Hi, we have an order to design for. An integrator who automates paper stores wants a driverless, battery-powered truck that picks up upright paper rolls, carries them and stacks them. He fits it to one customer's site: indoors, dry, a level floor, a lot of paper dust, people walking about. Rolls are 600 to 1,600 mm in diameter and up to 1.8 m wide, and always stay upright. The heaviest load is 4,400 kg. Sometimes that is two rolls, each 900 mm wide, one on the other, whose diameters differ by a few centimetres. The top roll of a stack is set down 6.4 m above the floor. We expect to build about 30 trucks a year.

The doors are 4 m high and the lanes take a truck 2.2 m wide. The floor allows 10 t for the empty truck. It should do 1.2 m/s loaded and run 8 hours on a charge. The site's chargers are 48 V, and the truck must dock with them by itself, on its left side. The site steers its trucks by a navigation laser that looks for reflectors. Those hang between 3.6 and 5 m up, depending on the hall, and the laser has to be level with them. The integrator wants to change the load handler later, so it must hang on a standard ISO 2328 class 4 carriage. The truck has to pass ISO 3691-4.

This is an upper-middle product: downtime costs the customer more than the purchase, but it isn't money no object. We are a plate and welding shop with ordinary machining. Our cutting table takes 3 x 1.5 m, and at this volume there is no budget for injection moulds. Tell me honestly where the design is tight.

## Design

**What the rolls ask for**

The load weighs 4,400 x 9.81 = 43.2 kN. The worst roll is the 1,600 one: it is the heaviest, and its axis stands as far out as any. The truck must balance it, the mast must carry its moment, and the clamp must hold it by friction alone.

**Layout**

| Choice | Taken | Rejected, and why |
|---|---|---|
| Load wheels | In short legs, 478 mm ahead of the mast rails' centreline | Under the rails: the roll's moment grows from 2,960 to 5,060 kg m and the ballast's lever shrinks. Keeping the balance then takes over 2 t more ballast and breaks the 10 t limit |
| Legs | End beside the roll's rear | Legs straddling the whole roll need about 200 mm of floor on each side of every roll |
| Mast | Three stages, fixed upright | Two stages in the same height lift 4.8 m, short of 6.4. Upright rolls need no tilt |
| Clamp | Two levels of arms, a cylinder to each arm | One pair of tall pads grips only the larger of two stacked rolls |
| Laser | On its own telescopic column | A fixed 5 m post doesn't pass the door; on the mast head it would lean with the load |

Balance about the load axle at x = 2,522: the 1,600 roll gives 4,400 x 0.673 = 2,960 kg m. The battery (900 kg x 1.85 m) and two ballast slabs (1,668 kg x 1.51 m) give 4,190 kg m by themselves.

The legs' inner corners are cut back. A 1,600 roll then clears them by 16 mm; square corners would hit it.

**Lifting 7.2 m from a 3.5 m mast**

A central 110 mm ram lifts the carriage 2,400 mm through 2:1 chains before the mast grows. Two 80 mm rams then lift the stages by another 4,800 mm.

- Central ram: 95 cm² x 150 bar / 2 = 71 kN at the carriage. Roll, clamp and carriage weigh about 57 kN.
- Mast rams: 2 x 50.3 cm² x 150 bar = 151 kN. I estimate 135 kN with the stages.
- Mast chains: 2 x 169 kN against about 64 kN, a factor of 5.3. ISO 3691-1 asks 5, so clamp, carriage and inner stage must be weighed to confirm it.
- Carriage rollers stand 760 mm apart. The roll's moment, 43.2 x 1.15 = 50 kN m, puts 33 kN on each, about 37 with the clamp's own; they are rated at 230 kN static.

The mast's foot is bolted to the frame, located by two dowels, and the mast is tied to a portal at 2 m. Shims fill the gap there, so welding errors don't bend it.

**Holding a roll by its sides**

Each 90 mm cylinder pushes with 63.6 cm² x 175 bar = 111 kN. On a 1,600 roll it acts 0.35 m from the arm's pivot, and the pad hinge lies 0.71 m ahead: 55 kN at each pad. The pads touch 13 degrees behind the diameter, so they also push the roll forwards. Friction carries 10.8 kN of weight and 12.4 kN of push per pad, 16 kN on a normal force of 54 kN: a coefficient of 0.31. With lifting shock and braking I estimate 0.41; the mast's 150 bar would ask 0.44. Rubber on paper should give about 0.6.

The arm's inner wall is one rolled 30 mm plate from pad knuckle to heel, so no joint lies at the bend. I estimate 146 MPa in it, with local peaks to 257, still to be measured.

The clamp's upper hooks run up its frame past the upper arms' lower rib. There half the roll, 21.6 kN x 0.98 m, bends frame and hooks to about 120 MPa.

**Drive, steering and wheels**

One steered drive wheel stands at the end away from the clamp, with a fixed wheel in each leg.

- Traction: 10 kW at 2,200 rpm through 31:1 on a 400 mm wheel gives 1.49 m/s. The rated 1,270 N m is 6.4 kN at the tread; rolling at 2 % of 131 kN takes 2.6.
- Brake: 100 N m x 31 / 0.2 m = 15.5 kN, about 1 m from 1.5 m/s if the wheel grips.
- Steering: with half the empty truck on the wheel, scrubbing takes roughly 44 kN x 0.4 x 0.15 / 4 = 660 N m. Through the ring gear, the motor gives 800 rated and 1,600 peak.
- Load wheels: about 50 kN each with a roll. The 45 mm axle sees 25 kN x 45 mm, or 126 MPa.

The slewing bearing's seat and the steering motor's bore are cut in one set-up in a loose plate, bolted under the welded shelf. Welding therefore can't spoil the gear mesh.

**Seeing the reflectors**

Two 30 mm rods slide in acetal guides and raise the laser by 1,500 mm. Rods and head weigh about 25 kg, 250 N; the rack drive is rated at 600 N. Spring plungers take up the rods' play, which would otherwise turn the laser.

**Pieces for 30 trucks a year**

| Family | Material | Process, and what it asks |
|---|---|---|
| Frame, tractor, clamp | Mostly S355 plate | Cut and welded; the side wall is split at 1,270 mm to fit the table |
| Mast rails | S355 channel | Sawn; no hole crosses a roller track |
| Pins, axles | 42CrMo4 | Turned; pivot pins hardened and ground |
| Gears, sheaves | C45 | Hobbed or turned |
| Hood, decks, door | ABS sheet | Vacuum formed; draft and wide radii |
| Signal strips, button housings | PA12 | Powder printed, no mould |
| Guide pads, hose pulleys | Acetal | Sawn or turned |
| Wear strips | Phosphor bronze | Laser cut, shimmed in the welded mast |

Bought in: motors, gearboxes, cylinders, valves, chains, bearings, battery, scanners and electronics.

**Lines that follow the mast**

Two clamp hoses and a five-core cable run over two pulleys, each in its own groove, bent to R 85. The central ram's hose shares the first pulley. Clamps at both ends keep every span's length; keepers stop slack lines jumping out. The laser's lead hangs in a drag chain inside the column.

**Stopping safely**

Scanners, edges and stop buttons act on two channels, which drop both contactors, the inverters' torque and the brake. The valves shut, so the roll stays held. With the roll more than 600 mm up, the truck is held to 0.3 m/s and stops by a ramp. At full speed the scanners' stopping fields reach 3.5 m ahead of the truck or its roll, for a skid on dust. The front of a 1,600 roll stands 1.77 m beyond the rear scanner, so load first the field must reach 5.3 m from that scanner, which must be rated for it.

**Assembly and service**

Frame, tractor, mast, clamp and column are built separately. The mast is nested stage by stage, then craned into the portal. The clamp hooks over the carriage and is locked by two bolted lower hooks. The battery rolls out sideways, the rear deck slides off over the hydraulics, and the front door opens 120 degrees.

**Check against the brief**

| Target | Verdict |
|---|---|
| 4,400 kg | Rams and chains sized for it; grip and arms to be tested |
| Rolls 600 to 1,600 | Reach met: the pads' middles open to about 1,650 mm apart and close to 568; grip at 1,600 to be tested, and marks on small rolls, which the pads touch only on a narrow strip |
| Two 900 mm rolls | Pads reach both; unequal diameters to be tested |
| Set down at 6.4 m | Height met: 7.2 m; stability up there, above all in a sudden stop, to be tested |
| 4 m door | Met: 3,580 mm, laser down |
| 2.2 m wide | Met: 1,915 mm over the scanner guards |
| 10 t empty | 9.0 t estimated, but the steelwork could bring it to 9.7; to be weighed |
| 1.2 m/s | Met by calculation: 1.49 m/s with the roll low |
| 8 hours at 48 V | Missed in steady work, consumption to be tested: 80 % of 540 Ah allows 54 A on average, but laden driving takes 2.6 kN x 1.2 m/s = 3.1 kW, or 65 A before losses and lifts. Eight hours of it take 65 x 8 / 0.8 = 650 Ah even so. Before release the truck needs a larger battery. Its capacity has to be worked out from the measured consumption, and then its place: a longer bay, with less ballast to make up for the mass, or lithium cells in the present bay, weighted to the same 900 kg to keep the balance, if the integrator confirms that the site's chargers suit them. |
| Docking on the left | Two copper bars there; to be tested with the site's charger |
| Reflectors at 3.6 to 5 m | Met with the mast down: the laser's window moves from 3.55 to 5.05 m. A raised mast or roll hides some reflectors: the integrator must check on the halls' plans that enough stay in view at each stack, or hang more |
| ISO 2328 class 4 | Met: 597 mm between the lips' roots, 635 over them, and with the carriage down the lower lip is 254 mm above the floor, for forks of form B. With both bars above the lifting yoke it would stay at 410, too high for such forks to reach down, so the yoke is welded to the lower bar's back. Forks must hang at least 290 mm from the middle, to pass beside the frame's floor plate |
| ISO 3691-4 | To be tested, once the safety functions' performance levels are worked out |
| Paper dust | Not shown for motors and electronics: the two fans have finger guards but no filters. A run in dust must show whether it builds up on hot parts; if so, filters have to be added |
| Cost | Not costed: bought units, steel and welding hours have still to be priced |

Where it is tight:

- At full height and load I expect the mast to lean about 80 mm at the roll. Heavier rails would cut that, at the cost of mass. This stays open: the lean must be measured with a roll at 6.4 m, and the rails made heavier if it can't be set down squarely.
- The rollers press about 700 MPa into S355 tracks, which will bed in; their wear must be watched in an endurance run before release, and if it doesn't settle the rails need a harder steel.
- The 1,600 roll depends on rubber faces in good order: 0.6 against 0.41 is a margin of 1.46, where 150 bar would leave 1.36, and paper dust and wear can use it up. Before release a slip test on dusty, worn faces must confirm the 175 bar or set more, within the 210 the cylinders and valves are rated for, and the arms must be measured at that pressure.
- The central ram's crosshead has no guide of its own, only the rod's bearing and a collar. The side load on that bearing has to be worked out, and a guide on the inner rails added if it is too high.
- A 1,600 roll takes 13 kN off the drive wheel, so loaded braking needs a test. Load first, with the centre of gravity about 1 m up, full braking takes off another 15.5 x 1 / 2.24 = 7 kN; the 44 - 13 - 7 = 24 kN left ask a grip of 15.5 / 24 = 0.65, which dust can deny. At a grip of 0.2 the locked wheel brakes with only 5.7 kN, and 13.4 t slide 2.6 m from 1.49 m/s; half a second to react adds 0.75 m. Hence the stopping fields of 3.5 m. The 0.2 is my assumption: before release the skid must be measured on the dusty floor, and the fields lengthened if it is longer.
- The wheel maker must confirm 50 kN on the load wheels' treads.

The model doesn't have the larger battery yet: it still has the one of 540 Ah.

design.py (build123d, millimetres) builds the pieces and their assembly, and ends with product, the parts list, where each made piece names the folder of its shop programs. Its other words: bodies: what moves as one, the first standing still; joins: how the copies of a body hold; joints: a tree, each at 0 in the pose drawn; stops: copies that meet at the end of a range; loops: pins that close a linkage; couples: gears, screws, belts and cables; rolls: how it runs on the floor; cables: drawn only; order: each copy with the way it comes from, and how far; show: about six seconds of the product at work; along: threaded on before the wire is fixed; carries: the load of its use; yearly: how many are made in a year; spec: the ratings, loads, sizes and flows of such a product; drives: what moves each axis; tools: tool points with their payload; unit: two parts of one bought reducer or screw. Part 1 of 7:

FILE: design.py
"""Driverless paper roll clamp truck: tractor, support frame, three-stage mast, split-arm clamp and telescopic laser column."""
import functools
import math

from build123d import *

# x runs from the bumper to the clamp; left is -y. Plates lie on z = 0, drawn in the truck's own x, y and z.


def both(*spots):
    return [(x, s * y) for x, y in spots for s in (-1, 1)]


def both_ends(half):
    return [(-half, 0), (half, 0)]


def grid(xs, ys):
    return [(x, y) for x in xs for y in ys]


def ring_of(diameter, count, start=0):
    return [(diameter / 2 * math.cos(a), diameter / 2 * math.sin(a)) for a in (math.radians(start + 360 * k / count) for k in range(count))]


CLEAR = {3: 3.4, 4: 4.5, 5: 5.5, 6: 6.6, 8: 9, 10: 11, 12: 13.5, 16: 17.5, 20: 22}  # clearance holes
PITCH = {3: 0.5, 4: 0.7, 5: 0.8, 6: 1, 8: 1.25, 10: 1.5, 12: 1.75, 16: 2, 20: 2.5, 22: 1.5}
PILOT = 3.2  # for tapping screws of 4.2
COVER_WASHER_T = 1.6  # ISO 7089, M6
PIN, PIN_HOLE, PIN_HEAD, PIN_HEAD_T, PIN_LOCK = 39.97, 40.25, 66, 8, 27  # all pivot and sheave pins; a screw keeps each from turning

# Support frame
SOLE_Z, SOLE_T, SOLE_X0, SOLE_X1, SOLE_Y0, SOLE_Y1 = 35, 25, 325, 2815, 600, 807
FLOOR_Z = SOLE_Z + SOLE_T
WALL_Y, WALL_T = 780, 20
BAY_Y = WALL_Y - WALL_T
FRAME_X, FRONT_T, REAR_X, REAR_T, DECK_Z = 835, 25, 1715, 15, 1270
BAY_X = FRAME_X + FRONT_T
LEG_X, LEG_Y, LEG_Z, LEG_TOP_T, LEG_END_T = 2700, 605, 303, 10, 6
GIRDER_Z = LEG_Z - LEG_TOP_T
TOE_X, TOE_Y = 2645, 650  # each leg's inner corner is cut back, so that the largest roll stands deep between the arms
LEG_END = [(TOE_X + 2, LEG_Y + 5), (LEG_X - LEG_END_T / 2, TOE_Y + 1), (LEG_X - LEG_END_T / 2, BAY_Y)]
POST_X, POST_W, POST_H, BOX_WALL, BOX_R = 1878, 220, 100, 10, 15
POST_X1 = POST_X + POST_W
PORTAL_X, PORTAL_Z, BEAM, CAP_T = 1665, 2040, 140, 10
PORTAL_PADS, PORTAL_PAD_T, PORTAL_PAD = both((1765, 455), (1765, 205)), 20, (-40, 25, -50, 50)
PORTAL_SHIM_T, PORTAL_HOLE, PORTAL_WASHER_T = 3, 24, 3  # the shim packs, 0 to 6, fill the gap that is left when the mast stands plumb on its foot
DOWELS, DOWEL_D, DOWEL_L = both((1900, 200)), 16, 40  # locate the mast's foot
TRACTOR_BOLTS = grid((-680, 680), (420, 800, 1190))  # y, z
CABLE_PORT = (0, 1200, 360, 80)  # y, z, width, height
BALLAST_T, BALLAST_Y, BALLAST_H, STUD_L, BALLAST_BOLTS = 150, 590, 600, 350, grid((-380, 380), (420,))
BRACKET_X, BRACKET_Y, BRACKET_Z, BRACKET_T, GUSSET_Y, GUSSET_T = 1380, 200, 1130, 20, 185, 15
EDGE_Y, EDGE_Z0, EDGE_Z1, EDGE_SCREWS = 831, 38, 72, (420, 880, 1340, 1800, 2260, 2720)
EDGE_RAIL_T, EDGE_WALL, EDGE_LIP, EDGE_HOLE = 10, 2, 4, 7  # C rail 25 x 10: it is screwed on first, and the edge is clipped in over the screws
POD_AT, POD_L, POD_W, POD_H = (2350, 700), 194, 76, 88  # stop button on each leg
POD_SCREWS, POD_BAR_T, POD_BAR_H = [(POD_AT[0] + d, LEG_Z + 12) for d in (-76, 76)], 10, 24  # x, z
POD_BUTTON_X, POD_SIDE_Y = POD_AT[0] - 42, POD_AT[1] + POD_W / 2
SOUNDER_AT, LAMP_Z, WARNING_SCREWS, WARNING_EAR_T, WARNING_LEAD_D = (-300, 900), 1950, both((0, 45)), 6, 8  # a sounder and two flashing lamps warn on the load's side

# Load wheels
AXLE_X, LOAD_D, LOAD_W, HUB_D, AXLE_D, AXLE_HOLE = 2522, 285, 125, 220, 44.98, 45.25
AXLE_Z, LOAD_Y, SEAT_DEEP = LOAD_D / 2, 630, 49.5
KEEPER_T, KEEPER_SCREWS = 8, [(AXLE_X + d, AXLE_Z + 42) for d in (-32, 32)]
WHEEL_BEARING = WHEEL_BORE, WHEEL_OD, WHEEL_B, WHEEL_RACE = 45, 75, 40, 62  # sealed full complement roller bearing SL04 5009: it takes side thrust both ways, and needs no setting
TYRE_SEAT, RING_SEAT = (HUB_D - 0.05) / 2, (WHEEL_OD - 0.04) / 2  # the outer rings sit in N7, against shoulders
HUB = [(38.5, 0), (109, 0), (TYRE_SEAT, 1), (TYRE_SEAT, LOAD_W - 1), (109, LOAD_W), (38.5, LOAD_W), (RING_SEAT, LOAD_W - 1), (RING_SEAT, LOAD_W - SEAT_DEEP),
       (33, LOAD_W - SEAT_DEEP), (33, SEAT_DEEP), (RING_SEAT, SEAT_DEEP), (RING_SEAT, 1)]
RING_AT, SPACER_L, SPACER_D = SEAT_DEEP + 0.5 - WHEEL_B, 13.5, 55  # the seals hold the spacers centred; the wheel goes into the welded leg with 3 to spare, and floats there
WHEEL_SPACER = [(24.2, 0), (25.5, 0), (SPACER_D / 2, 2), (SPACER_D / 2, SPACER_L - 1), (26.5, SPACER_L), (23.7, SPACER_L), (22.7, SPACER_L - 1), (22.7, 1.5)]
AXLE = [(0, -20), (21.5, -20), (AXLE_D / 2, -19), (AXLE_D / 2, -8.5), (17, -8.5), (17, 0), (AXLE_D / 2, 0), (AXLE_D / 2, 159), (20, 165), (0, 165)]

# Tractor
SIDE_Y, SIDE_T, SIDE_X0, SIDE_X1, SIDE_Z = 730, 15, 135, 165, 1078
INSIDE_Y = SIDE_Y - SIDE_T
BACK_X, BULKHEAD_X, BULKHEAD_T = 815, 505, 15
CELL_X = BULKHEAD_X + BULKHEAD_T
SILL_Z, WINDOW_X, WINDOW_Z, TRAY_Z, TRAY_T, ROOF_Z, ROOF_T = 165, 525, 995, 130, 15, 1000, 10
BATTERY_X0, BATTERY_X1, BATTERY_Y, BATTERY_Z0, BATTERY_Z1 = 530, 810, 728, 170, 875
CELL_L, CELL_W, CELL_H, TRAY_WALL = 93, 158, 686, 6  # BS cells 5 PzB 540 of IEC 60254-2
CELL_ROWS = ((BATTERY_X0 + 14 + CELL_L / 2, CELL_L, CELL_W, 9), (BATTERY_X1 - 14 - CELL_W / 2, CELL_W, CELL_L, 15))  # x, a cell's size in x and y, count
CELL_TOP, POLE_H, POLE_Y = BATTERY_Z0 + TRAY_WALL + CELL_H, 24, -680
POLES = (CELL_ROWS[0][0], CELL_ROWS[1][0] - 45)
TRACKS, TRACK_SCREWS = (580, 760), (-650, 650)
LOCK_X, LOCK_T = 715, 25  # holds the battery on its rollers in curves and knocks
LOCK_SCREWS = grid((LOCK_X,), (1018, 1056))
BATTERY_PLUG_AT, ROOF_HOLE, SHELF_WAY, SCANNER_WAY = (610, -530), (610, -380), (400, 660), (255, 185)  # the plug hangs just inside the left window
PLUG_L, PLUG_W, PLUG_T, PLUG_EARS = 160, 96, 50, 60
PORT_D, PORT_BORE = 120, 104  # cable ports in the roof and the bulkhead
BUMPER_Z, BUMPER_H, BUMPER_T, BUMPER_R = 110, 125, 10, 20
BUMPER = [(200, 710), (108, 710), (5, 608), (5, -608), (108, -710), (200, -710)]
GUARD_Z, GUARD_T = 40, 12
GUARD = [(0, 612), (78, 722), (172, 758), (180, 700), (140, 700), (140, 722), (93, 704), (22, 604)]
GUARD_POSTS = [(5, 0, 90), (160, -710, 0), (160, 710, 0)]  # x, y, turn
SCANNER_AT, SCANNER_H, SCANNER_PITCH = (145, 872), 168, 56
SKIRT, SKIRT_T, SKIRT_R, SKIRT_Z, SKIRT_H, SCANNER_ROOF_T = [(140, 734), (58, 892), (172, 972), (375, 737)], 5, 50, 145, 82, 8
SCANNER_Z = SKIRT_Z + SKIRT_H
REAR_SCANNER_X, HEIGHT_ENCODER_AT = 2225, (2193, -190)

# Drive unit
STEER_X, DRIVE_D, DRIVE_W, HELICAL_RATIO, BEVEL_RATIO, LAYSHAFT_Y = 280, 400, 150, 76 / 18, 44 / 6, 100
DRIVE_Z = DRIVE_D / 2
RING_M, RING_TEETH, PINION_TEETH, RING_Z, RING_T, BACKLASH = 4, 105, 18, 450, 25, 0.25
PINION_Y, PINION_W, PINION_BORE, PINION_KEY = -RING_M * (RING_TEETH + PINION_TEETH) / 2, 36, 30, (8, 3.3)
PINION_Z, PINION_TURN, WASHER_T = RING_Z - 9, 90 + (180 - RING_TEETH % 4 * 90) / PINION_TEETH, 4  # turned into mesh
SLEW_D, SLEW_OD, SLEW_B, SLEW_PITCH, SLEW_ROLLER = 210, 380, 40, 297.3, 16  # bolted crossed roller bearing
SLEW_INNER, SLEW_OUTER, SLEW_SINK_D, SLEW_SINK, SHIM_T = ring_of(240, 16), ring_of(350, 16), 20, 13, 3
SLEW_Z, SLEW_SEAT, STEER_PILOT = RING_Z + RING_T + SHIM_T, 3, 70  # the bearing's seat and the steering motor's bore are cut in one set-up, in a plate that is never welded
NECK_D, PILOT_L, FIT = 190, 10, 0.04  # the pilot ring centres gear and gearbox in the bearing
PILOT_RING = [(NECK_D / 2 + 1, -PILOT_L), (SLEW_D / 2 - 1, -PILOT_L), ((SLEW_D - FIT) / 2, 1 - PILOT_L), ((SLEW_D - FIT) / 2, 0), (139, 0), (139, SHIM_T), ((SLEW_D - FIT) / 2, SHIM_T),
              ((SLEW_D - FIT) / 2, SHIM_T + PILOT_L - 1), (SLEW_D / 2 - 1, SHIM_T + PILOT_L), (NECK_D / 2 + 1, SHIM_T + PILOT_L), (NECK_D / 2, SHIM_T + PILOT_L - 1), (NECK_D / 2, 1 - PILOT_L)]
PLATE_Z, PLATE_T, PLATE_BORE, PLATE_SIDES, PLATE_BOLTS = SLEW_Z + SLEW_B - SLEW_SEAT, 30, 310, (70, 490, -325, 205), both((125, 170), (435, 170))
PLATE_TOP, PLATE_SHIM_T = PLATE_Z + PLATE_T, 3  # the wheel's load presses the plate up against the welded shelf; the shim packs, 1 to 5, are chosen so that it bears on all four
SHELF_Z, SHELF_T, SHELF_BORE, RIB_Y = PLATE_TOP + PLATE_SHIM_T, 30, 320, 345
SHELF_TOP = SHELF_Z + SHELF_T
GEARBOX_BOLTS = [spot for k, spot in enumerate(ring_of(330, 8)) if k != 2]
NECK_Z, NECK_BOLTS, ADAPTER_T, REGISTER = 562, ring_of(160, 4), 17, 4
MOTOR_BOLTS, MOTOR_D, SPIGOT_D, SPIGOT_L, MOTOR_SHAFT, SHAFT_L, MOTOR_KEY = ring_of(265, 4, 45), 300, 230, 4, 38, 80, 10  # IEC 60072 flange FF265
ADAPTER = [(NECK_D / 2 + 1, -REGISTER), (MOTOR_D / 2 - 1, -REGISTER), (MOTOR_D / 2, 1 - REGISTER), (MOTOR_D / 2, ADAPTER_T - 1), (MOTOR_D / 2 - 1, ADAPTER_T), (SPIGOT_D / 2 + 1, ADAPTER_T),
           (SPIGOT_D / 2, ADAPTER_T - 1), (SPIGOT_D / 2, ADAPTER_T - SPIGOT_L - 1), (65, ADAPTER_T - SPIGOT_L - 1), (65, 0), (NECK_D / 2, 0), (NECK_D / 2, 1 - REGISTER)]
MOTOR_Z, MOTOR_L, MOTOR_FLANGE_T = NECK_Z + ADAPTER_T, 400, 16
BRAKE_D, BRAKE_L, BRAKE_BOLTS, ENCODER_BOLTS = 190, 85, ring_of(170, 3, 90), ring_of(84, 2)  # 100 N m brakes the laden truck with 12 % of its weight
WHEEL_BOLTS, STEER_BOLTS = ring_of(135, 6), [(x, y + PINION_Y) for x, y in ring_of(150, 4, 45)]
FANS, FAN_S, FAN_T, FAN_FLANGE, FAN_BORE, FAN_HUB, FAN_STRUT = both((255, 480)), 120, 38, 5, 115.6, 54, 4.5  # blow up through the shelf; the air leaves by the hood's rear notch
FAN_SCREWS, GUARD_WIRE = grid((-52.5, 52.5), (-52.5, 52.5)), 2

# Panels on the bulkhead: each unit's y, z, width, height and depth
PANEL_T, PANEL_Y0, PANEL_Y1, PANEL_Z0, PANEL_Z1, EAR_T = 10, 200, 630, 592, 1280, 8
PANEL_X = BULKHEAD_X - PANEL_T
PANEL_BOLTS = grid((PANEL_Y0 + 18, PANEL_Y1 - 18), (PANEL_Z0 + 18, PANEL_Z1 - 18))
POWER_UNITS = {"Traction inverter": (310, 750, 190, 250, 85), "Pump inverter": (520, 750, 190, 250, 85), "Steering inverter": (265, 1000, 120, 170, 60), "Line contactor": (372, 1000, 84, 160, 110),
               "Second contactor": (462, 1000, 84, 160, 110), "Main fuse": (540, 1000, 60, 160, 55), "Charge fuse": (602, 1000, 50, 140, 45), "Converter": (290, 1175, 150, 120, 60),
               "Column driver": (435, 1175, 120, 120, 40), "Branch fuses": (565, 1175, 120, 120, 45)}
CONTROL_UNITS = {"Navigation computer": (-500, 1140, 220, 190, 70), "Radio": (-280, 1150, 100, 130, 40), "Safety controller": (-510, 920, 150, 140, 90), "Precharge unit": (-388, 930, 80, 130, 60),
                 "Control fuses": (-300, 730, 160, 120, 45), "Charge contactor": (-300, 930, 80, 130, 80)}
BOARD_AT, BOARD_W, BOARD_H, BOARD_T, BOARD_GAP = (-500, 720), 160, 100, 1.6, 10
BOARD_HOLES = grid((-74, 18, 74), (-44, 44))
BOARD_TERMINALS = {"supply": (-55, 40), "CAN": (-25, 40), "enable": (0, 40), "pressure": (45, 40), "valves": (-25, -40), "lamps": (45, -40), "clamp": (-72, -10)}
BULKHEAD_PORTS = [(-110, 1200), (110, 1200)]


def unit_screws(y, z, width, height, depth):
    return [(y + s * (width / 2 - 12), z + s * (height / 2 - 10)) for s in (-1, 1)]


# Hydraulics
PUMP_X, PUMP_Z, PUMP_Y0, PUMP_Y1, PUMP_FEET = 1550, 200, -570, -190, grid((1410, 1690), (-520, -240))
TANK_Y0, TANK_Y1, TANK_H, TANK_FEET = 290, 550, 900, grid((1430, 1670), (270, 570))  # tall, so that filler and filter are within reach of the rim
MANIFOLD_Z, MANIFOLD_T, HOSE_WAY_Z, HOSE_WAY_D = 1060, 90, 600, 220
MANIFOLD_BOLTS = grid((-120, 120), (MANIFOLD_Z,))

LIFTED, FREE_STROKE, MAST_STROKE = 440, 1200, 2400  # the carriage stands LIFTED above its lowest place
RAIL_X, RAIL_W, RAIL_H, RAIL_WALL, RAIL_GAP = 2044, 200, 65, 25, 8
RAIL_X0, RAIL_X1 = RAIL_X - RAIL_W / 2, RAIL_X + RAIL_W / 2
OUTER_Y = 484
MIDDLE_Y, INNER_Y, CARRIAGE_Y = (OUTER_Y - k * (RAIL_H + RAIL_GAP) for k in (1, 2, 3))
FOOT_T, BOTTOM_T, TIE_T, HEAD_T = 40, 60, 25, 40
FOOT_Z = FLOOR_Z + FOOT_T
STAGE_Z = FOOT_Z + BOTTOM_T
OUTER_Z, MIDDLE_Z, INNER_Z = 3400, 3440, 3490
TIE_X, TIE_Y, TIE_BAR, TIE_OPEN, TIE_LEVELS = 1730, 555, 75, 418, (PORTAL_Z + PORTAL_PAD_T + PORTAL_SHIM_T, 3125)
TIE_TOP = TIE_LEVELS[1] + TIE_T
FOOT_BOLTS = both((1770, 150), (1770, 480), (2080, 520))
HOOP_POSTS, HOOP_POST = [(1760, -455), (1760, 455), (1753, -165)], 30
MIDDLE_ROLLERS, INNER_ROLLERS = (200, 980), (240, 1020)  # as far apart as the stages overlap at full lift
ROLLER_D, ROLLER_W, ROLLER_RACE, ROLLER_BORE = 149, 40, 104, 60  # radial rollers: pads and strips take the side forces
STUB_HOLE, STUB_SHOULDER, STUB_L, STUB_BEVEL = 50, 6, 44, 6  # the spigot is welded round its bevel until the hole is full, and ground flush with the web
STUB = [(0, 1 - RAIL_WALL), (24.8 - STUB_BEVEL, 1 - RAIL_WALL), (24.8, 1 + STUB_BEVEL - RAIL_WALL), (24.8, 0), (38, 0), (38, STUB_SHOULDER), (30.01, STUB_SHOULDER), (30.01, STUB_L - 1), (29, STUB_L), (0, STUB_L)]
SIDE_PLAY, SIDE_SHIM_T = 0.5, 2.5  # the shim packs, 0 to 4, are chosen to leave each pad and strip this play in the welded stages
GUIDE_PAD, GUIDE_PAD_OFF = (130, 60, RAIL_H + RAIL_GAP - RAIL_WALL - SIDE_SHIM_T - SIDE_PLAY), 120  # beside a roller, sliding on the next rail's web
GUIDE_PAD_SCREWS, GUIDE_PAD_GRIP, GUIDE_PAD_SINK = both_ends(40), 25, 18
WEAR_STRIP, WEAR_SCREWS, WEAR_SUNK, WEAR_DOWN = (22, 100, RAIL_GAP - SIDE_SHIM_T - SIDE_PLAY), both((0, 35)), 1, 55  # on the flange tips at a rail's head
RAM_X, RAM_Y, RAM_D, RAM_ROD, RAM_L, RAM_SCREW_ROOM, RAM_PLAY = 1878, 485, 95, 80, 3070, 32, 2
FREE_X, FREE_D, FREE_ROD, FREE_L, FREE_HEAD, FREE_HEAD_H, FREE_PORT_Z = RAIL_X, 130, 110, 1450, 112, 100, 720
FREE_Z = 1700 + LIFTED / 2
SHEAVE_X, SHEAVE_Z, SHEAVE_R, SHEAVE_W, CHAIN_Y, CHEEK_T, EYE_Y, END_PLAY = 1830, 3335, 77, 50, 385, 12, 245, 0.25
CHEEK_IN, CHEEK_OUT = (CHAIN_Y + s * (SHEAVE_W / 2 + END_PLAY + CHEEK_T) for s in (-1, 1))
FREE_CHAIN_Y = (FREE_HEAD + SHEAVE_W) / 2 + END_PLAY
# Compact hoses SAE 100R17: DN 12 to the free lift (bends to R 70), two DN 10 to the clamp (R 50); then the clamp's cable. Each has its own groove
LINES, HOSE_R, PULLEY_R, PULLEY_RIM, PULLEY_RIB, HOSE_ROOM = (20, 16, 16, 8), 85, 93, 3, 2, 6
PULLEY_W = 2 * PULLEY_RIM + sum(d + 1 + PULLEY_RIB for d in LINES) - PULLEY_RIB
LANES = [PULLEY_RIM + sum(d + 1 + PULLEY_RIB for d in LINES[:k]) + (LINES[k] + 1 - PULLEY_W) / 2 for k in range(len(LINES))]  # from the pulley's middle
HOSE_Y, FREE_HOSE_Y = CHEEK_IN - END_PLAY - PULLEY_W / 2, FREE_CHAIN_Y + (SHEAVE_W + PULLEY_W) / 2 + END_PLAY
BEAM_WAY, BEAM_WAY_D = (SHEAVE_X - HOSE_R - PORTAL_X - BEAM / 2, BAY_Y - HOSE_Y), PULLEY_W + HOSE_ROOM + 2  # the lines pass through the portal beam
HOSE_CLAMP_T, HOSE_CLAMP_L, HOSE_SQUEEZE, FRAME_CLAMP_Z, STAGE_CLAMP_Z = 15, 30, 0.4, 1200, 820  # each span is pulled taut over its pulley and clamped at both ends
HOSE_BRACKET, HOSE_BRACKET_ENDS, HOSE_BRACKET_STEP = (15, 50), (112, 362), 4
HOSE_KEEP, KEEPER_TOP, PULLEY_KEEPER_T, PULLEY_KEEPER_SCREWS = 4, 115, 20, both((0, 28))  # the keepers stand this close over the pulleys' rims
MAST_SWITCH_X, MAST_SWITCH_SCREWS = 1774, both((0, 28))
CHAIN_H, CHAIN_PITCH, SHORT_SHANK, LONG_SHANK, ANCHOR_PIN, NUT_H, LOCK_NUT_H = 24, 25.4, 85, 220, 44, 18, 10  # leaf chain BL844, 169 kN; its anchors are set by nuts M20
MAST_PITCHES, FREE_PITCHES = 123, 73  # new chains leave the long anchors 100 to take up
SHEAVE_BEARING = BEARING_BORE, BEARING_D, BEARING_W, BEARING_RACE = 40, 68, 38, 56  # sealed full complement roller bearing SL04 5008
SHEAVE_SPACER_T, SHEAVE_SEAT, TREAD_R = (SHEAVE_W - BEARING_W) / 2, (BEARING_D - 0.04) / 2, SHEAVE_R - CHAIN_H / 2  # the tread is over five pitches across, ISO 4347
SHEAVE = [(31, 0), (86, 0), (87, 1), (87, 5), (TREAD_R, 5), (TREAD_R, 45), (87, 45), (87, 49), (86, SHEAVE_W), (35, SHEAVE_W), (SHEAVE_SEAT, 49), (SHEAVE_SEAT, SHEAVE_SPACER_T + 0.5), (30, SHEAVE_SPACER_T + 0.5), (30, 1)]
PULLEY_GROOVES = [(r, PULLEY_W / 2 + lane + s * (d + 1) / 2) for lane, d in zip(LANES, LINES) for r, s in ((PULLEY_R, -1), (HOSE_R - d / 2, -1), (HOSE_R - d / 2, 1), (PULLEY_R, 1))]
PULLEY = [(21, 0), (PULLEY_R - 1, 0), (PULLEY_R, 1), *PULLEY_GROOVES, (PULLEY_R, PULLEY_W - 1), (PULLEY_R - 1, PULLEY_W), (21, PULLEY_W), (20.15, PULLEY_W - 1), (20.15, 1)]
ANCHOR_BEAM_Z, ANCHOR_BEAM_T, ANCHOR_BEAM_X, BEAM_SEAT = 390, 50, 1876, (30, 80)  # the chains pull the beam up against a welded seat
BEAM_SEAT_X, BEAM_SEAT_Z = RAIL_X0 - BEAM_SEAT[0] / 2, ANCHOR_BEAM_Z + ANCHOR_BEAM_T
ANCHOR_BEAM_BOLTS = both((BEAM_SEAT_X, 80), (BEAM_SEAT_X, 200))
SADDLE_Z, SADDLE_T, SADDLE_X, CROSS_TIE_Z, CROSS_TIE = 1170, 80, 1912, 1652, (12, 80)
COLLAR_T, COLLAR_R, COLLAR_BOLTS = 12, 77, both((1958, 30))  # straps the free lift's barrel to the saddle
CROWN_BOLTS = both((RAIL_X - 45, INNER_Y - RAIL_WALL / 2), (RAIL_X + 45, INNER_Y - RAIL_WALL / 2))
CLIP_T, CLIP_GROOVE, CLIP_LUG, CLIP_B, CLIP_GAP, CLIP_WIDE, CLIP_HOLE = 1.75, 37.5, 6, 4.4, 5.6, 5, 2.5  # DIN 471, 40
BUSH_BORE, BUSH_WALL, BUSH_L = 40, 2, 40


def pin_profile(grip, clip=False):
    """A headed pin, with or without a circlip groove; the head bears on z = 0."""
    groove = [(PIN / 2, grip), (CLIP_GROOVE / 2, grip), (CLIP_GROOVE / 2, grip + 1.85), (PIN / 2, grip + 1.85)] if clip else []
    head, end = PIN_HEAD / 2, grip + (8 if clip else 2)
    return [(0, -PIN_HEAD_T), (head - 1, -PIN_HEAD_T), (head, 1 - PIN_HEAD_T), (head, 0), (PIN / 2, 0), *groove, (PIN / 2, end - 2), (18.5, end), (0, end)]


FREE_END = FREE_CHAIN_Y + SHEAVE_W / 2 + END_PLAY
SHEAVE_GRIP, PULLEY_GRIP, FREE_GRIP = CHEEK_OUT - CHEEK_IN + END_PLAY, CHEEK_OUT - CHEEK_IN + PULLEY_W + 2 * END_PLAY, 2 * FREE_END + PULLEY_W + END_PLAY

# Carriage, ISO 2328 class IV: 635 over the lips and 597 between their roots, lips 25.5 thick with backs at 20 degrees
CARRIAGE_T, CARRIAGE_Z0, CARRIAGE_Z1 = 30, STAGE_Z + LIFTED, INNER_Z - 2 * FREE_STROKE + LIFTED
CARRIAGE_ROLLERS = (CARRIAGE_Z0 + 85, CARRIAGE_Z1 - 85)
CARRIAGE_PADS = (CARRIAGE_ROLLERS[0] + GUIDE_PAD_OFF, CARRIAGE_ROLLERS[1] - GUIDE_PAD_OFF)
BAR_X, BAR_T, BAR_H, BAR_Y, BAR_Z0, NOTCH, PEG_L = 2150, 50, 140, 480, 713, 20, 25  # with the carriage down, the lower lip is 254 above the floor
LIP_T, LIP_H, LIP_SLOPE, LIP_R = 25.5, 19, math.tan(math.radians(20)), 4  # the lips are milled from the solid bars
BAR_Z1, FACE_X = BAR_Z0 + 597, BAR_X + BAR_T
YOKE_Z, YOKE_T, YOKE_WAY = 740, 50, (50, 22)  # the yoke is welded to the lower bar's back, clear of the room for hooks
HOSE_LUG_X, HOSE_LUG_T, HOSE_LUG_Z = FREE_X + HOSE_R + HOSE_CLAMP_T, 16, BAR_Z0 - LIP_H + BAR_H  # the lug stands on the lower bar
YOKE_CLAMP_Z = HOSE_LUG_Z + 12

# Clamp
ROLL_X, ROLL_D, ROLL_H, ROLL_CORE = 3122, 1400, 1830, 76
FRAME_T, FRAME_Y, RIB_T, HOOK_Y, HOOK_W = 30, 526, 30, 330, 80
HOOK_H, HOOK_WELD, HOOK_RELIEF = 356, 15, 4  # the upper hooks have fillets along both sides and the top, and stiffen the frame past the upper arms' lower rib
HOOK_BOLTS = [(s * (HOOK_Y + d), BAR_Z0 - 45) for d in (20, 60) for s in (-1, 1)]
VALVE_Z, VALVE_BOLTS, VALVE_T, ROLL_SENSOR_Z = 1350, [(-85, 1350), (85, 1350)], 70, 1680
RIB_PORT_Y = FREE_HOSE_Y + LANES[2]
ARM_LEVELS, ARM_H, ARM_T, SKIN_T, BOSS_D, BOSS_OUT = (915, 1560), 235, 20, 12, 90, 5
BOSS_L = ARM_H + 2 * BOSS_OUT
RIB_LEVELS = [z for z0 in ARM_LEVELS for z in (z0 - BOSS_OUT - RIB_T, z0 + ARM_H + BOSS_OUT + 1)]
PIVOT_GRIP, ROD_GRIP = BOSS_L + 1 + 2 * RIB_T + 0.5, ARM_H + 0.5
BOSS_SEAT, BOSS_BORE = BUSH_BORE + 2 * BUSH_WALL, 41  # the seats, H7, are bored in line when the arm is welded
PIVOT, CYLINDER_FOOT, ROD_EYE, HEEL_R = Vector(2300, 270), Vector(2170, 610), Vector(2596, 613), 62
ARM_OPEN, ARM_SHUT, PAD_IN, PAD_OUT = 10, 28, 5, 25  # rolls of 1600 to 600; the largest stands at x = 3195, 16 clear of the legs and 11 of the arms
CLAMP_BORE, CLAMP_OD, CLAMP_ROD, CLAMP_L = 90, 105, 45, 326
RUBBER_T, RUBBER_SQUEEZE, PAD_T, PAD_BACK, PAD_FORE, PAD_CORNER = 5, 0.5, 12, 7, 7.5, 25
PAD_LEVELS, PAD_HEIGHTS = (590, 1420), (625, 410)
KNUCKLE_D, PAD_KNUCKLE_D, PAD_KNUCKLE_L, PAD_RIM = 50, 51, 70, 10  # the knuckles are welded on solid, then drilled and reamed in line
PAD_BORE, PAD_PIN_D, PAD_PIN_L, CROSS_PIN_D, CROSS_PIN_L = 22, 21.94, 102, 6, 50  # a pin from each end runs in a bush of the arm; a spring pin locks it in the pad's knuckle
PAD_SEAT_D, PAD_SEAT_L, PAD_BUSH_L = 25, 36, 30
PAD_PIN = [(0, 0), (9, 0), (PAD_PIN_D / 2, 1), (PAD_PIN_D / 2, PAD_PIN_L - 2), (10, PAD_PIN_L), (0, PAD_PIN_L)]
HINGE_ANGLE, TIP_ANGLE, TIP_T, TIP_OUT, WING_R = 94.5, 17, 30, 28, 35
WEB_ANGLE, WEB_R, WEB_LAND, WEB_CUT = 52, 240, 10, 170  # the tip's plate runs on to the heel as the inner wall of the box, with a land for the fillets except between the ribs
HINGE = Vector(ROLL_X, 0) + Vector(ROLL_D / 2 + RUBBER_T + PAD_T + PAD_KNUCKLE_D / 2, 0).rotate(Axis.Z, HINGE_ANGLE)
KNUCKLE_LEVELS = [z + PAD_RIM + PAD_KNUCKLE_L + 1 for z in PAD_LEVELS]
KNUCKLE_LENGTHS = [h - 2 * (PAD_RIM + PAD_KNUCKLE_L) - 1 for h in PAD_HEIGHTS]
TIP_OUTLINES = ([(32, 1205), (230, 1200), (262, ARM_LEVELS[0] + ARM_H + WEB_LAND), (308, ARM_LEVELS[0] - WEB_LAND), (250, 555), (235, 540), (100, 540), (70, 590), (32, 590)],
                [(32, 1845), (62, 1885), (288, 1890), (314, ARM_LEVELS[1] + ARM_H + WEB_LAND), (282, ARM_LEVELS[1] - WEB_LAND), (215, 1410), (185, 1396), (32, 1400)])


def on_tip(back, out):
    return HINGE + Vector(-back, out).rotate(Axis.Z, TIP_ANGLE)


def cylinder_length(shut):
    return (PIVOT + (ROD_EYE - PIVOT).rotate(Axis.Z, -shut) - CYLINDER_FOOT).length


STOP_R, STOP_T, STOP_AT = 8, 12, 3  # the finger that ends the pad's swing meets it 3 degrees ahead of the hinge
STOP_NOSE = (Vector(ROLL_X, 0) + Vector(ROLL_D / 2 + RUBBER_T + PAD_T + STOP_R, 0).rotate(Axis.Z, HINGE_ANGLE - STOP_AT) - HINGE).rotate(Axis.Z, PAD_OUT)
SKIN_START, SKIN_END, ARM_BACK = on_tip(145, TIP_OUT), Vector(2450, 676), Vector(2330, 560)
SKIN_WAY = (SKIN_END - SKIN_START).normalized()
WEB_WAY, TIP_WAY = (Vector(-1, 0).rotate(Axis.Z, a) for a in (WEB_ANGLE, TIP_ANGLE))
WEB_IN, WEB_HALF = WEB_WAY.rotate(Axis.Z, 90), math.tan(math.radians(WEB_ANGLE - TIP_ANGLE) / 2)
HEEL = PIVOT + WEB_IN * HEEL_R
KNEE_BACK = (HEEL - on_tip(0, TIP_OUT)).dot(WEB_IN) / TIP_WAY.dot(WEB_IN)  # where the outer faces of tip and inner wall would meet
KNEE, TIP_L = on_tip(KNEE_BACK, TIP_OUT), KNEE_BACK - (WEB_R + TIP_T) * WEB_HALF
TIP_PATH = [on_tip(KNUCKLE_D / 2, TIP_OUT - TIP_T / 2), on_tip(KNEE_BACK - TIP_T / 2 * WEB_HALF, TIP_OUT - TIP_T / 2), HEEL + WEB_IN * TIP_T / 2]
KNEE_ARC, WEB_L = math.radians(WEB_ANGLE - TIP_ANGLE) * (WEB_R + TIP_T / 2), (HEEL - KNEE).length - (KNEE_BACK - TIP_L)
CLAMP_IN, CLAMP_OUT = (round(cylinder_length(a) - cylinder_length(0), 1) for a in (-ARM_OPEN, ARM_SHUT))

# Laser column
COLUMN_X0, COLUMN_X1, COLUMN_Y, COLUMN_T, COLUMN_TOP, COLUMN_CAP_T, COLUMN_FOOT_T = 1040, 1330, 112, 4, 3366, 6, 12
COLUMN_Z = BRACKET_Z + BRACKET_T + COLUMN_FOOT_T
COLUMN_BOLTS = both((1070, 145), (1300, 145))
COLUMN_SHELL = [(COLUMN_X0 + 2, 0), (COLUMN_X0 + 2, COLUMN_Y - 2), (COLUMN_X1 - 2, COLUMN_Y - 2), (COLUMN_X1 - 2, 0)]
GUIDE_H, BAND_T, COLUMN_MIDDLE, COLUMN_WAY, MOTOR_WAY = 80, 5, (COLUMN_X0 + COLUMN_X1) / 2, (1270, 0), (-80, 3110)
GUIDE_L, GUIDE_SHIM_T = 270, 1.5  # the shim packs, 0 to 3, fill the welded column's width and set the rack's mesh
GUIDE_LEVELS, CAP_SCREWS = (2768, COLUMN_TOP - GUIDE_H / 2), both((1260, 60))
GUIDE_SCREWS = grid((1064, 1102, 1268, 1306), (-27, 27))  # x, and z from the guide's middle
CHAIN_PLATE_SCREWS = grid((1126, 1164, 1203, 1242), (3008, 3062))
WINDOW_COVER, COVER_WINDOW = (COLUMN_X0 + 8, COLUMN_X1 - 8, 1950, 2080), (1090, 1280, 1975, 2055)  # x and z of the cover on the column's right flank, and of the hand hole under it
WINDOW_SCREWS = grid((1064, 1306), (1966, 2064))
LASER_X, ROD_Y, ROD_D, ROD_HOLE, TUBE_WALL, COLUMN_STROKE, CLAMP_T = 1137, 40, 30, 30.25, 4, 1500, 30
ROD_Z0, ROD_Z1, DISC_T, LEVEL_GAP = GUIDE_LEVELS[0] - GUIDE_H / 2 - COLUMN_STROKE - CLAMP_T, 3430, 20, 15
PLUNGER_D, PLUNGER_L, PLUNGER_PIN, PLUNGER_S, PLUNGER_OUT = 16, 32, 7.5, 5, 2.5  # half pressed in, each holds a rod against the back of its hole with 70 N: the laser has no play in heading
DRAG_D, DRAG_R, DRAG_HOLE, DRAG_END_L, DRAG_END_T, DRAG_SCREWS = 16, 50, 28, 20, 4, [(-14, 21), (14, 21)]  # the laser's lead hangs in a drag chain, whose loop dips through the column's foot
DRAG_X, ANCHOR_T, ANCHOR_R, ANCHOR_SIDES, ANCHOR_Z = LASER_X + 2 * DRAG_R, 8, 12, (1108, 1260), 2971
CABLE_ANCHOR = [(COLUMN_T + ANCHOR_T / 2 - COLUMN_Y, 3080), (COLUMN_T + ANCHOR_T / 2 - COLUMN_Y, ANCHOR_Z + ANCHOR_T / 2), (18 - ROD_Y, ANCHOR_Z + ANCHOR_T / 2)]
RACK_M, RACK_PINION, RACK_Z, RACK_PINION_W, RACK_BORE, RACK_KEY, RACK_LEAD = 2.5, 18, 2921, 25, 18, (6, 2.8), 4
RACK_PITCH, RACK_Y = math.pi * RACK_M, ROD_Y - ROD_D / 2 + RACK_M
RACK_GAPS = math.ceil(COLUMN_STROKE / RACK_PITCH) + 2 * RACK_LEAD
WORM_Y, WORM_X, WORM_T, WORM_PLATE_T = RACK_Y - RACK_M * RACK_PINION / 2, 910, 100, 30
WORM_BOLTS = grid((WORM_Y - 48, WORM_Y + 72), (RACK_Z - 58, RACK_Z + 58))
SWITCH_LEVELS, SWITCH_RAIL_T = (3050, 3170), 10
LEVEL_SCREWS, LASER_SCREWS, LASER_SEAT_T = ring_of(170, 3), grid((-35, 35), (0,)), 25
LASER_SEAT = [(0, 0), (107, 0), (108, 1), (108, 8), (92, 8), (92, LASER_SEAT_T - 1), (91, LASER_SEAT_T), (0, LASER_SEAT_T)]
LASER_Z = ROD_Z1 + LEVEL_GAP + LASER_SEAT_T

# Covers
SHELL_T, COVER_T = 4, 3
HOOD_X0, HOOD_X1, HOOD_Y, HOOD_Z0, HOOD_Z1, HOOD_RIM = 14, 810, 744, 990, 1385, 1078
RIM_STEP = [(560, 1047), (612, HOOD_RIM)]  # y, z: the curved joint between door and hood ends in a step
HOOD_LEAN, HOOD_DRAFT, FACET_LEAN, FRONT_R, CORNER_R, SHOULDER_R = 8, 3, 6, 9000, 85, 68  # a sharper shoulder would draw the sheet too thin
FACET_AT, FACET_TURN = Vector(35, 615), 34
VALLEY_Z, RIDGE_Z, BLEND_R = 1360, 1372, 220
HOOD_TOP = [(280, HOOD_Z1), (395, VALLEY_Z), (520, VALLEY_Z), (600, RIDGE_Z)]  # y, z: a plateau, a valley and a ridge each side
HOOD_SCREWS, BEARER_T = both((270, 455), (690, 455)), 15
BEARER_Z = VALLEY_Z - SHELL_T - BEARER_T
REAR_NOTCH = [(400, HOOD_RIM), (200, 1255)]  # clears the cables
CABLE_BAR_X, CABLE_BAR_T, CABLE_BAR_SCREWS = 290, 8, both((300, 455))  # holds the drive unit's cables over the steering axis
CABLE_BAR_Z = BEARER_Z - CABLE_BAR_T
HATCH_X, HATCH_R, HATCH_OPEN, HATCH_END = 350, 218, 170, 510
TAB_END, TAB_Y, GRIP_X, GRIP_L, GRIP_W = 560, 95, 128, 150, 40  # a tab holds the hatch; the finger slot lies under its front edge
HATCH_SCREWS = both((TAB_END - 18, 42), (TAB_END - 18, 74))
AERIALS = both((548, 172))
STRIP_Y0, STRIP_Y1, STRIP_T, STRIP_Z, STRIP_X, TAIL_X, TAIL_Z = 648, 692, 8, 1100, 350, 590, 1320
LENS_T, LENS_RIM, TAPE_W, TAPE_T, TAPE_Y, TAPE_LEADS, TAPE_LEAD_D = 2.5, 5, 12, 2, (STRIP_Y0 + STRIP_Y1) / 2, (290, 630), 6  # the light tapes under the strips
BUTTON_Y, BUTTON_Z, STOP_X, SELECTOR_X, BUTTON_HOLE, BUTTON_PANEL = 672, 1375, 475, 400, 22.3, 3
DISPLAY_Z, DISPLAY_W, DISPLAY_H, DISPLAY_DEEP, DISPLAY_SCREWS = 1232, 226, 186, 30, grid((-96, 96), (-72, 72))
SEAM_W, SEAM_D, SEAM_Z1 = 3, 1, 1125  # the groove from the display down to the door
DOOR_Z0, DOOR_X1, DOOR_GAP, DOOR_SWING = 240, 120, 3, 120
DOOR_PIVOT, LUG_LEVELS, LUG_T, DOOR_RIB_T = (120, 703), (256, 900), 10, 8
LEAF_T, LEAF_W, LEAF_L, LEAF_TAIL, LEAF_SCREWS = 6, 30, 112, 38, [(-32, 0), (-96, 0)]  # a steel leaf under each rib; its tail meets a check at full swing
DOOR_RIB_LEVELS, LEAF_TURN = [z + LUG_T + LEAF_T for z in LUG_LEVELS], 90 - FACET_TURN
SHUT_X, SHUT_Y0, SHUT_Y1 = 134, -692, -654  # the ribs shut against a stop, where the bolt stands over its keeper
DOOR_SWITCH, DOOR_MAGNET, SWITCH_PITCH, SWITCH_T = (SHUT_X + 15, -673), (SHUT_X - 15, -673), 22, 13
LATCH_Z, LATCH_ALONG, LATCH_W, LATCH_H, LATCH_BACK, LATCH_LIFT, KEEPER_Z = 450, 92, 70, 230, 41, 20, 300
BOLT_D, BOLT_CATCH, BOLT_BEVEL, KEEPER_HOLE = 12, 8, 36, 14  # the bevel rides up the keeper as the door is pushed shut
COVER_Y0, COVER_Y1 = 746, 760
COVER = [(124, 240), (372, 240), (496, 1084), (735, 1167), (776, 1310), (700, 1342), (124, 1342)]
COVER_SLIT = ((362, 1048), (478, 1086), 14)
COVER_BOSSES, BOSS_H = [(215, 640), (390, 640), (215, 1030), (330, 990)], COVER_Y1 - COVER_T - SIDE_Y
CONTACT_X0, CONTACT_X1, CONTACT_Z0, CONTACT_Z1, CONTACT_Y, CONTACT_T, CONTACT_EAR = 172, 412, 305, 520, 857, 3, 28
CONTACT_TAB, CONTACT_BOLTS = 28, [(186, CONTACT_Z1 + 16), (186, CONTACT_Z0 - 16), (335, CONTACT_Z0 - 16)]
CONTACT_BOX = [(-y, z) for y, z in ((COVER_Y1 + 1.5, CONTACT_Z0 - CONTACT_EAR), (COVER_Y1 + 1.5, CONTACT_Z0 + 1.5), (CONTACT_Y - 1.5, CONTACT_Z0 + 1.5),
                                    (CONTACT_Y - 1.5, CONTACT_Z1 - 1.5), (COVER_Y1 + 1.5, CONTACT_Z1 - 1.5), (COVER_Y1 + 1.5, CONTACT_Z1 + CONTACT_EAR))]
INSULATOR_T, COPPER_T, COPPER_X, COPPER_LEVELS, COPPER_SCREWS, INSULATOR_SCREWS = 20, 5, 312, (362, 463), (-72, 0, 72), [(240, 412), (384, 412)]
CHARGE_PORT = (276, 412)
POST_D, POST_L, POST_ROOM, CABLE_LUG_T, CABLE_LUG_L, CABLE_LUG_H = 25, 40, 40, 4, 28, 28  # each bar's middle screw clamps a copper post to its back
DECK_X0, DECK_X1, DECK_SEAM, DECK_Y, DECK_FLANGE, DECK_TOP, DECK_R = 838, 1872, 1336, 779, 20, 1346, 10000
DECK_GROOVES, GROOVE_W, GROOVE_D, DECK_BLEND, MAST_NOTCH = (1135, 1322, 1510, 1700), 70, 16, 14, 570
DECK_SCREWS, DECK_END = (900, 1230, 1420, 1650, 1760, 1830), TIE_X - 10  # the rear deck ends ahead of the mast; it is lifted and slid off sideways for service
LEDGE_Z, LEDGE_T, LEDGE_W, LEDGE_SCREW_Y, CROWN_GAP, CROWN_Y = 1256, 12, 40, 735, 1, 705  # crowned channels on ledges carry the decks, and a fitter on them
CHANNEL_W, CHANNEL_T, CHANNEL_Y, LONG_BEARERS, SHORT_BEARERS, SHORT_BEARER_Y = 90, 4, 750, (951, 1416, 1605), (1050, 1228), COLUMN_Y + 13
BEARER_POST_Y, BEARER_POST_T, REAR_CROWN_Z = 195, 15, 1331.5  # the short channels stand on posts beside the column; the rear plate carries the rear deck's edge
CHANNEL_H = DECK_TOP - SHELL_T - CROWN_GAP - LEDGE_Z
CHANNEL = [(s * (CHANNEL_W - CHANNEL_T) / 2, y) for s, y in ((-1, CHANNEL_H), (-1, CHANNEL_T / 2), (1, CHANNEL_T / 2), (1, CHANNEL_H))]
SHORT_BEARER_SCREWS = (BEARER_POST_Y - BEARER_POST_T / 2, LEDGE_SCREW_Y)


# Drawing aids

LOW = (Align.CENTER, Align.CENTER, Align.MIN)
UP, DOWN, FORE, AFT, LEFT, RIGHT = (0, 0, 1), (0, 0, -1), (-1, 0, 0), (1, 0, 0), (0, -1, 0), (0, 1, 0)


def outline(*points, mirrored=None, mode=Mode.ADD):
    """A polygon; mirrored = "x" or "y" gives its other half across that axis."""
    points = [tuple(p)[:2] for p in points]
    points += [(x, -y) if mirrored == "x" else (-x, y) for x, y in points[::-1]] if mirrored else []
    if sum(a[0] * b[1] - a[1] * b[0] for a, b in zip(points, points[1:] + points[:1])) < 0:
        points.reverse()
    return Polygon(*points, align=None, mode=mode)


def oblong(x0, x1, y0, y1, radius=0, mode=Mode.ADD):
    with Locations(((x0 + x1) / 2, (y0 + y1) / 2)):
        return RectangleRounded(abs(x1 - x0), abs(y1 - y0), radius, mode=mode) if radius else Rectangle(abs(x1 - x0), abs(y1 - y0), mode=mode)


def round_off(sketch, radius, *corners):
    fillet([v for v in sketch.vertices() if any(math.hypot(v.X - x, v.Y - y) < 0.1 for x, y in corners)], radius)


def block(x0, x1, y0, y1, z0, z1, mode=Mode.ADD):
    with Locations(((x0 + x1) / 2, (y0 + y1) / 2, (z0 + z1) / 2)):
        Box(abs(x1 - x0), abs(y1 - y0), abs(z1 - z0), mode=mode)


def aim(at, way):
    return Plane(tuple(at), z_dir=way).location


def rod(d, length, *starts, way=UP, mode=Mode.ADD):
    with Locations(*[aim(at, way) for at in starts or [(0, 0, 0)]]):
        Cylinder(d / 2, length, align=LOW, mode=mode)


def drill(d, depth, *starts, way=DOWN):
    rod(d, depth, *starts, way=way, mode=Mode.SUBTRACT)


def holes(d, spots):
    with Locations(*[tuple(p)[:2] for p in spots]):
        Hole(d / 2)


def sunk_holes(size, spots, z, sunk=0):
    with Locations(*[(x, y, z) for x, y in spots]):
        CounterSinkHole(CLEAR[size] / 2, 1.12 * size + 0.1 + sunk, counter_sink_angle=90)


def at_z(spots, z, dx=0):
    return [(x + dx, y, z) for x, y in spots]


def slab(x0, x1, y0, y1, thick, radius=0):
    with BuildPart() as plate:
        with BuildSketch():
            oblong(x0, x1, y0, y1, radius)
        extrude(amount=thick)
    return plate.part


def centred(width, height, thick, radius=0):
    return slab(-width / 2, width / 2, -height / 2, height / 2, thick, radius)


def lathe(profile):
    with BuildPart() as piece:
        with BuildSketch(Plane.XZ):
            outline(*profile)
        revolve(axis=Axis.Z)
    return piece.part


def tube(outer, bore, length):
    return lathe([(bore / 2, 0), (outer / 2, 0), (outer / 2, length), (bore / 2, length)])


def bent(path, thick, radius, height):
    """Sheet that stands on z = 0 along a line with rounded corners."""
    with BuildLine() as line:
        FilletPolyline(*path, radius=radius + thick / 2)
    with BuildPart() as sheet:
        with BuildSketch(Plane(line.wire() @ 0, x_dir=UP, z_dir=line.wire() % 0)):
            Rectangle(height, thick, align=(Align.MIN, Align.CENTER))
        sweep(path=line.wire())
    return sheet.part


def gear_face(module, teeth):
    """Involute teeth of 20 degrees with the root that a hob leaves, and a gap on +x."""
    pitch, lean, nose = module * teeth / 2, math.radians(20), 0.25 * module
    base, tip, sunk, wide = pitch * math.cos(lean), pitch + module, 1.25 * module - nose, (math.pi * module + 2 * BACKLASH) / 4
    involute = lambda a: math.tan(a) - a

    def under_nose(normal):  # radius, and angle from the middle of the gap
        x, y = sunk / math.tan(normal) + nose * math.cos(normal), pitch - sunk - nose * math.sin(normal)
        return math.hypot(x, y), math.atan2(x, y) + (wide - sunk * math.tan(lean) - nose / math.cos(lean) - sunk / math.tan(normal)) / pitch

    root = [under_nose(math.radians(a)) for a in (90, 60, 40, 30, 24, 20)]
    flank = root[-1:] + [(r, wide / pitch - involute(lean) + involute(math.acos(base / r))) for r in (root[-1][0] + (tip - root[-1][0]) * k / 5 for k in range(1, 6))]
    edges, step = [], 2 * math.pi / teeth
    for gap in (k * step for k in range(teeth)):
        rise, fall = ([[Vector(r, 0).rotate(Axis.Z, math.degrees(start + s * a)) for r, a in curve] for curve in (root, flank)] for start, s in ((gap, 1), (gap + step, -1)))
        edges += [*map(Edge.make_spline, rise + fall), Edge.make_line(rise[1][-1], fall[1][-1]), Edge.make_line(fall[0][0], rise[0][0].rotate(Axis.Z, math.degrees(step)))]
    return Face(Wire(edges))


def keyed_bore(d, key, deep, z0, z1):
    drill(d, z1 - z0, (0, 0, z1))
    block(0, d / 2 + deep, -key / 2, key / 2, z0, z1, Mode.SUBTRACT)


# Support frame

def make_floor_plate():
    with BuildPart() as plate:
        with BuildSketch():
            outline((FRAME_X, SOLE_Y0), (RAIL_X1, SOLE_Y0), (RAIL_X1, 330), (2295, 200), mirrored="x")
        extrude(amount=SOLE_T)
        holes(20, FOOT_BOLTS)
        holes(DOWEL_D, DOWELS)
        holes(RAM_SCREW_ROOM, both((RAM_X, RAM_Y)))
        holes(10, PUMP_FEET + TANK_FEET)
        holes(6, [(HEIGHT_ENCODER_AT[0], HEIGHT_ENCODER_AT[1] + d) for d in (-52, 52)])
        holes(CLEAR[5], both((REAR_SCANNER_X, SCANNER_PITCH / 2)))
    return plate.part

def make_sole():
    with BuildPart() as plate:
        with BuildSketch():
            outline((SOLE_X0, INSIDE_Y), (FRAME_X - 120, INSIDE_Y), (FRAME_X, SOLE_Y0), (TOE_X - 5, SOLE_Y0), (LEG_X, TOE_Y), (SOLE_X1, 760), (SOLE_X1, SOLE_Y1), (SOLE_X0, SOLE_Y1))
            oblong(AXLE_X - 165, AXLE_X + 125, LEG_Y + WALL_T, BAY_Y, 4, Mode.SUBTRACT)
        extrude(amount=SOLE_T)
        drill(6, 18, *[(x, SOLE_Y1, SOLE_T / 2) for x in EDGE_SCREWS], way=LEFT)
    return plate.part


def make_side_wall():
    with BuildPart() as wall:
        with BuildSketch() as flat:
            outline((FRAME_X, FLOOR_Z), (LEG_X, FLOOR_Z), (LEG_X, LEG_Z), (POST_X1, LEG_Z), (POST_X1, DECK_Z), (FRAME_X, DECK_Z))
            round_off(flat, 15, (POST_X1, LEG_Z))
        extrude(amount=WALL_T)
        holes(AXLE_HOLE, [(AXLE_X, AXLE_Z)])
        drill(6, 18, *[(x, DECK_Z, WALL_T / 2) for x in DECK_SCREWS], way=LEFT)
    return wall.part


def make_portal_cheek():  # the side wall's upper part; one plate would not fit the cutting table
    with BuildPart() as cheek:
        with BuildSketch() as flat:
            outline((POST_X, DECK_Z), (POST_X1, DECK_Z), (POST_X1, PORTAL_Z), (PORTAL_X, PORTAL_Z), (PORTAL_X, PORTAL_Z - BEAM), (POST_X, PORTAL_Z - BEAM))
            round_off(flat, BOX_R, (POST_X, PORTAL_Z - BEAM), (PORTAL_X, PORTAL_Z), (PORTAL_X, PORTAL_Z - BEAM))
        extrude(amount=WALL_T)
    return cheek.part


def make_leg_girder():
    with BuildPart() as girder:
        add(slab(BAY_X, TOE_X, FLOOR_Z, GIRDER_Z, WALL_T))
        holes(AXLE_HOLE, [(AXLE_X, AXLE_Z)])
        holes(10, KEEPER_SCREWS)
    return girder.part


def make_leg_top():
    with BuildPart() as plate:
        with BuildSketch():
            outline((POST_X - 20, LEG_Y), (TOE_X, LEG_Y), (LEG_X, TOE_Y), (LEG_X, BAY_Y), (POST_X - 20, BAY_Y))
        extrude(amount=LEG_TOP_T)
        holes(30, [(POD_BUTTON_X, POD_AT[1]), (POST_X + POST_W / 2, BAY_Y - POST_H / 2)])  # cable ways, to the pod and up the post
    return plate.part


def make_leg_end():
    return bent(LEG_END, LEG_END_T, LEG_END_T, GIRDER_Z - FLOOR_Z)


def cable_port():
    y, z, width, height = CABLE_PORT
    oblong(y - width / 2, y + width / 2, z - height / 2, z + height / 2, 20, Mode.SUBTRACT)


def make_front_plate():
    with BuildPart() as plate:
        with BuildSketch():
            oblong(-BAY_Y, BAY_Y, FLOOR_Z, DECK_Z)
            cable_port()
        extrude(amount=FRONT_T)
        holes(CLEAR[20], TRACTOR_BOLTS)
        holes(20, BALLAST_BOLTS)
    return plate.part


def crowned(top, bottom, half):
    """A face under the deck's crown and its sloping sides, drawn in y and z."""
    shoulder = top - CROWN_Y**2 / 2 / DECK_R
    with BuildSketch() as face:
        with BuildLine():
            ThreePointArc((-CROWN_Y, shoulder), (0, top), (CROWN_Y, shoulder))
            Polyline((CROWN_Y, shoulder), (CHANNEL_Y, DECK_Z), (half, DECK_Z), (half, bottom), (-half, bottom), (-half, DECK_Z), (-CHANNEL_Y, DECK_Z), (-CROWN_Y, shoulder))
        make_face()
    return face.sketch


def make_rear_plate():
    y, z = SOUNDER_AT
    with BuildPart() as plate:
        extrude(crowned(REAR_CROWN_Z, GIRDER_Z, BAY_Y), amount=REAR_T, dir=UP)
        holes(10, MANIFOLD_BOLTS)
        holes(HOSE_WAY_D, [(0, HOSE_WAY_Z)])
        holes(6, [(HOSE_Y + dy, FRAME_CLAMP_Z) for dy, _ in clamp_screws(0)])
        holes(5, [(y + dy, z + dz) for dy, dz in WARNING_SCREWS])
        holes(WARNING_LEAD_D, [SOUNDER_AT])
    return plate.part


def make_deck_ledge():
    with BuildPart() as ledge:
        add(slab(LONG_BEARERS[0] - CHANNEL_W / 2, LONG_BEARERS[-1] + CHANNEL_W / 2, BAY_Y - LEDGE_W, BAY_Y, LEDGE_T))
        holes(6, grid(LONG_BEARERS + SHORT_BEARERS, (LEDGE_SCREW_Y,)))
    return ledge.part
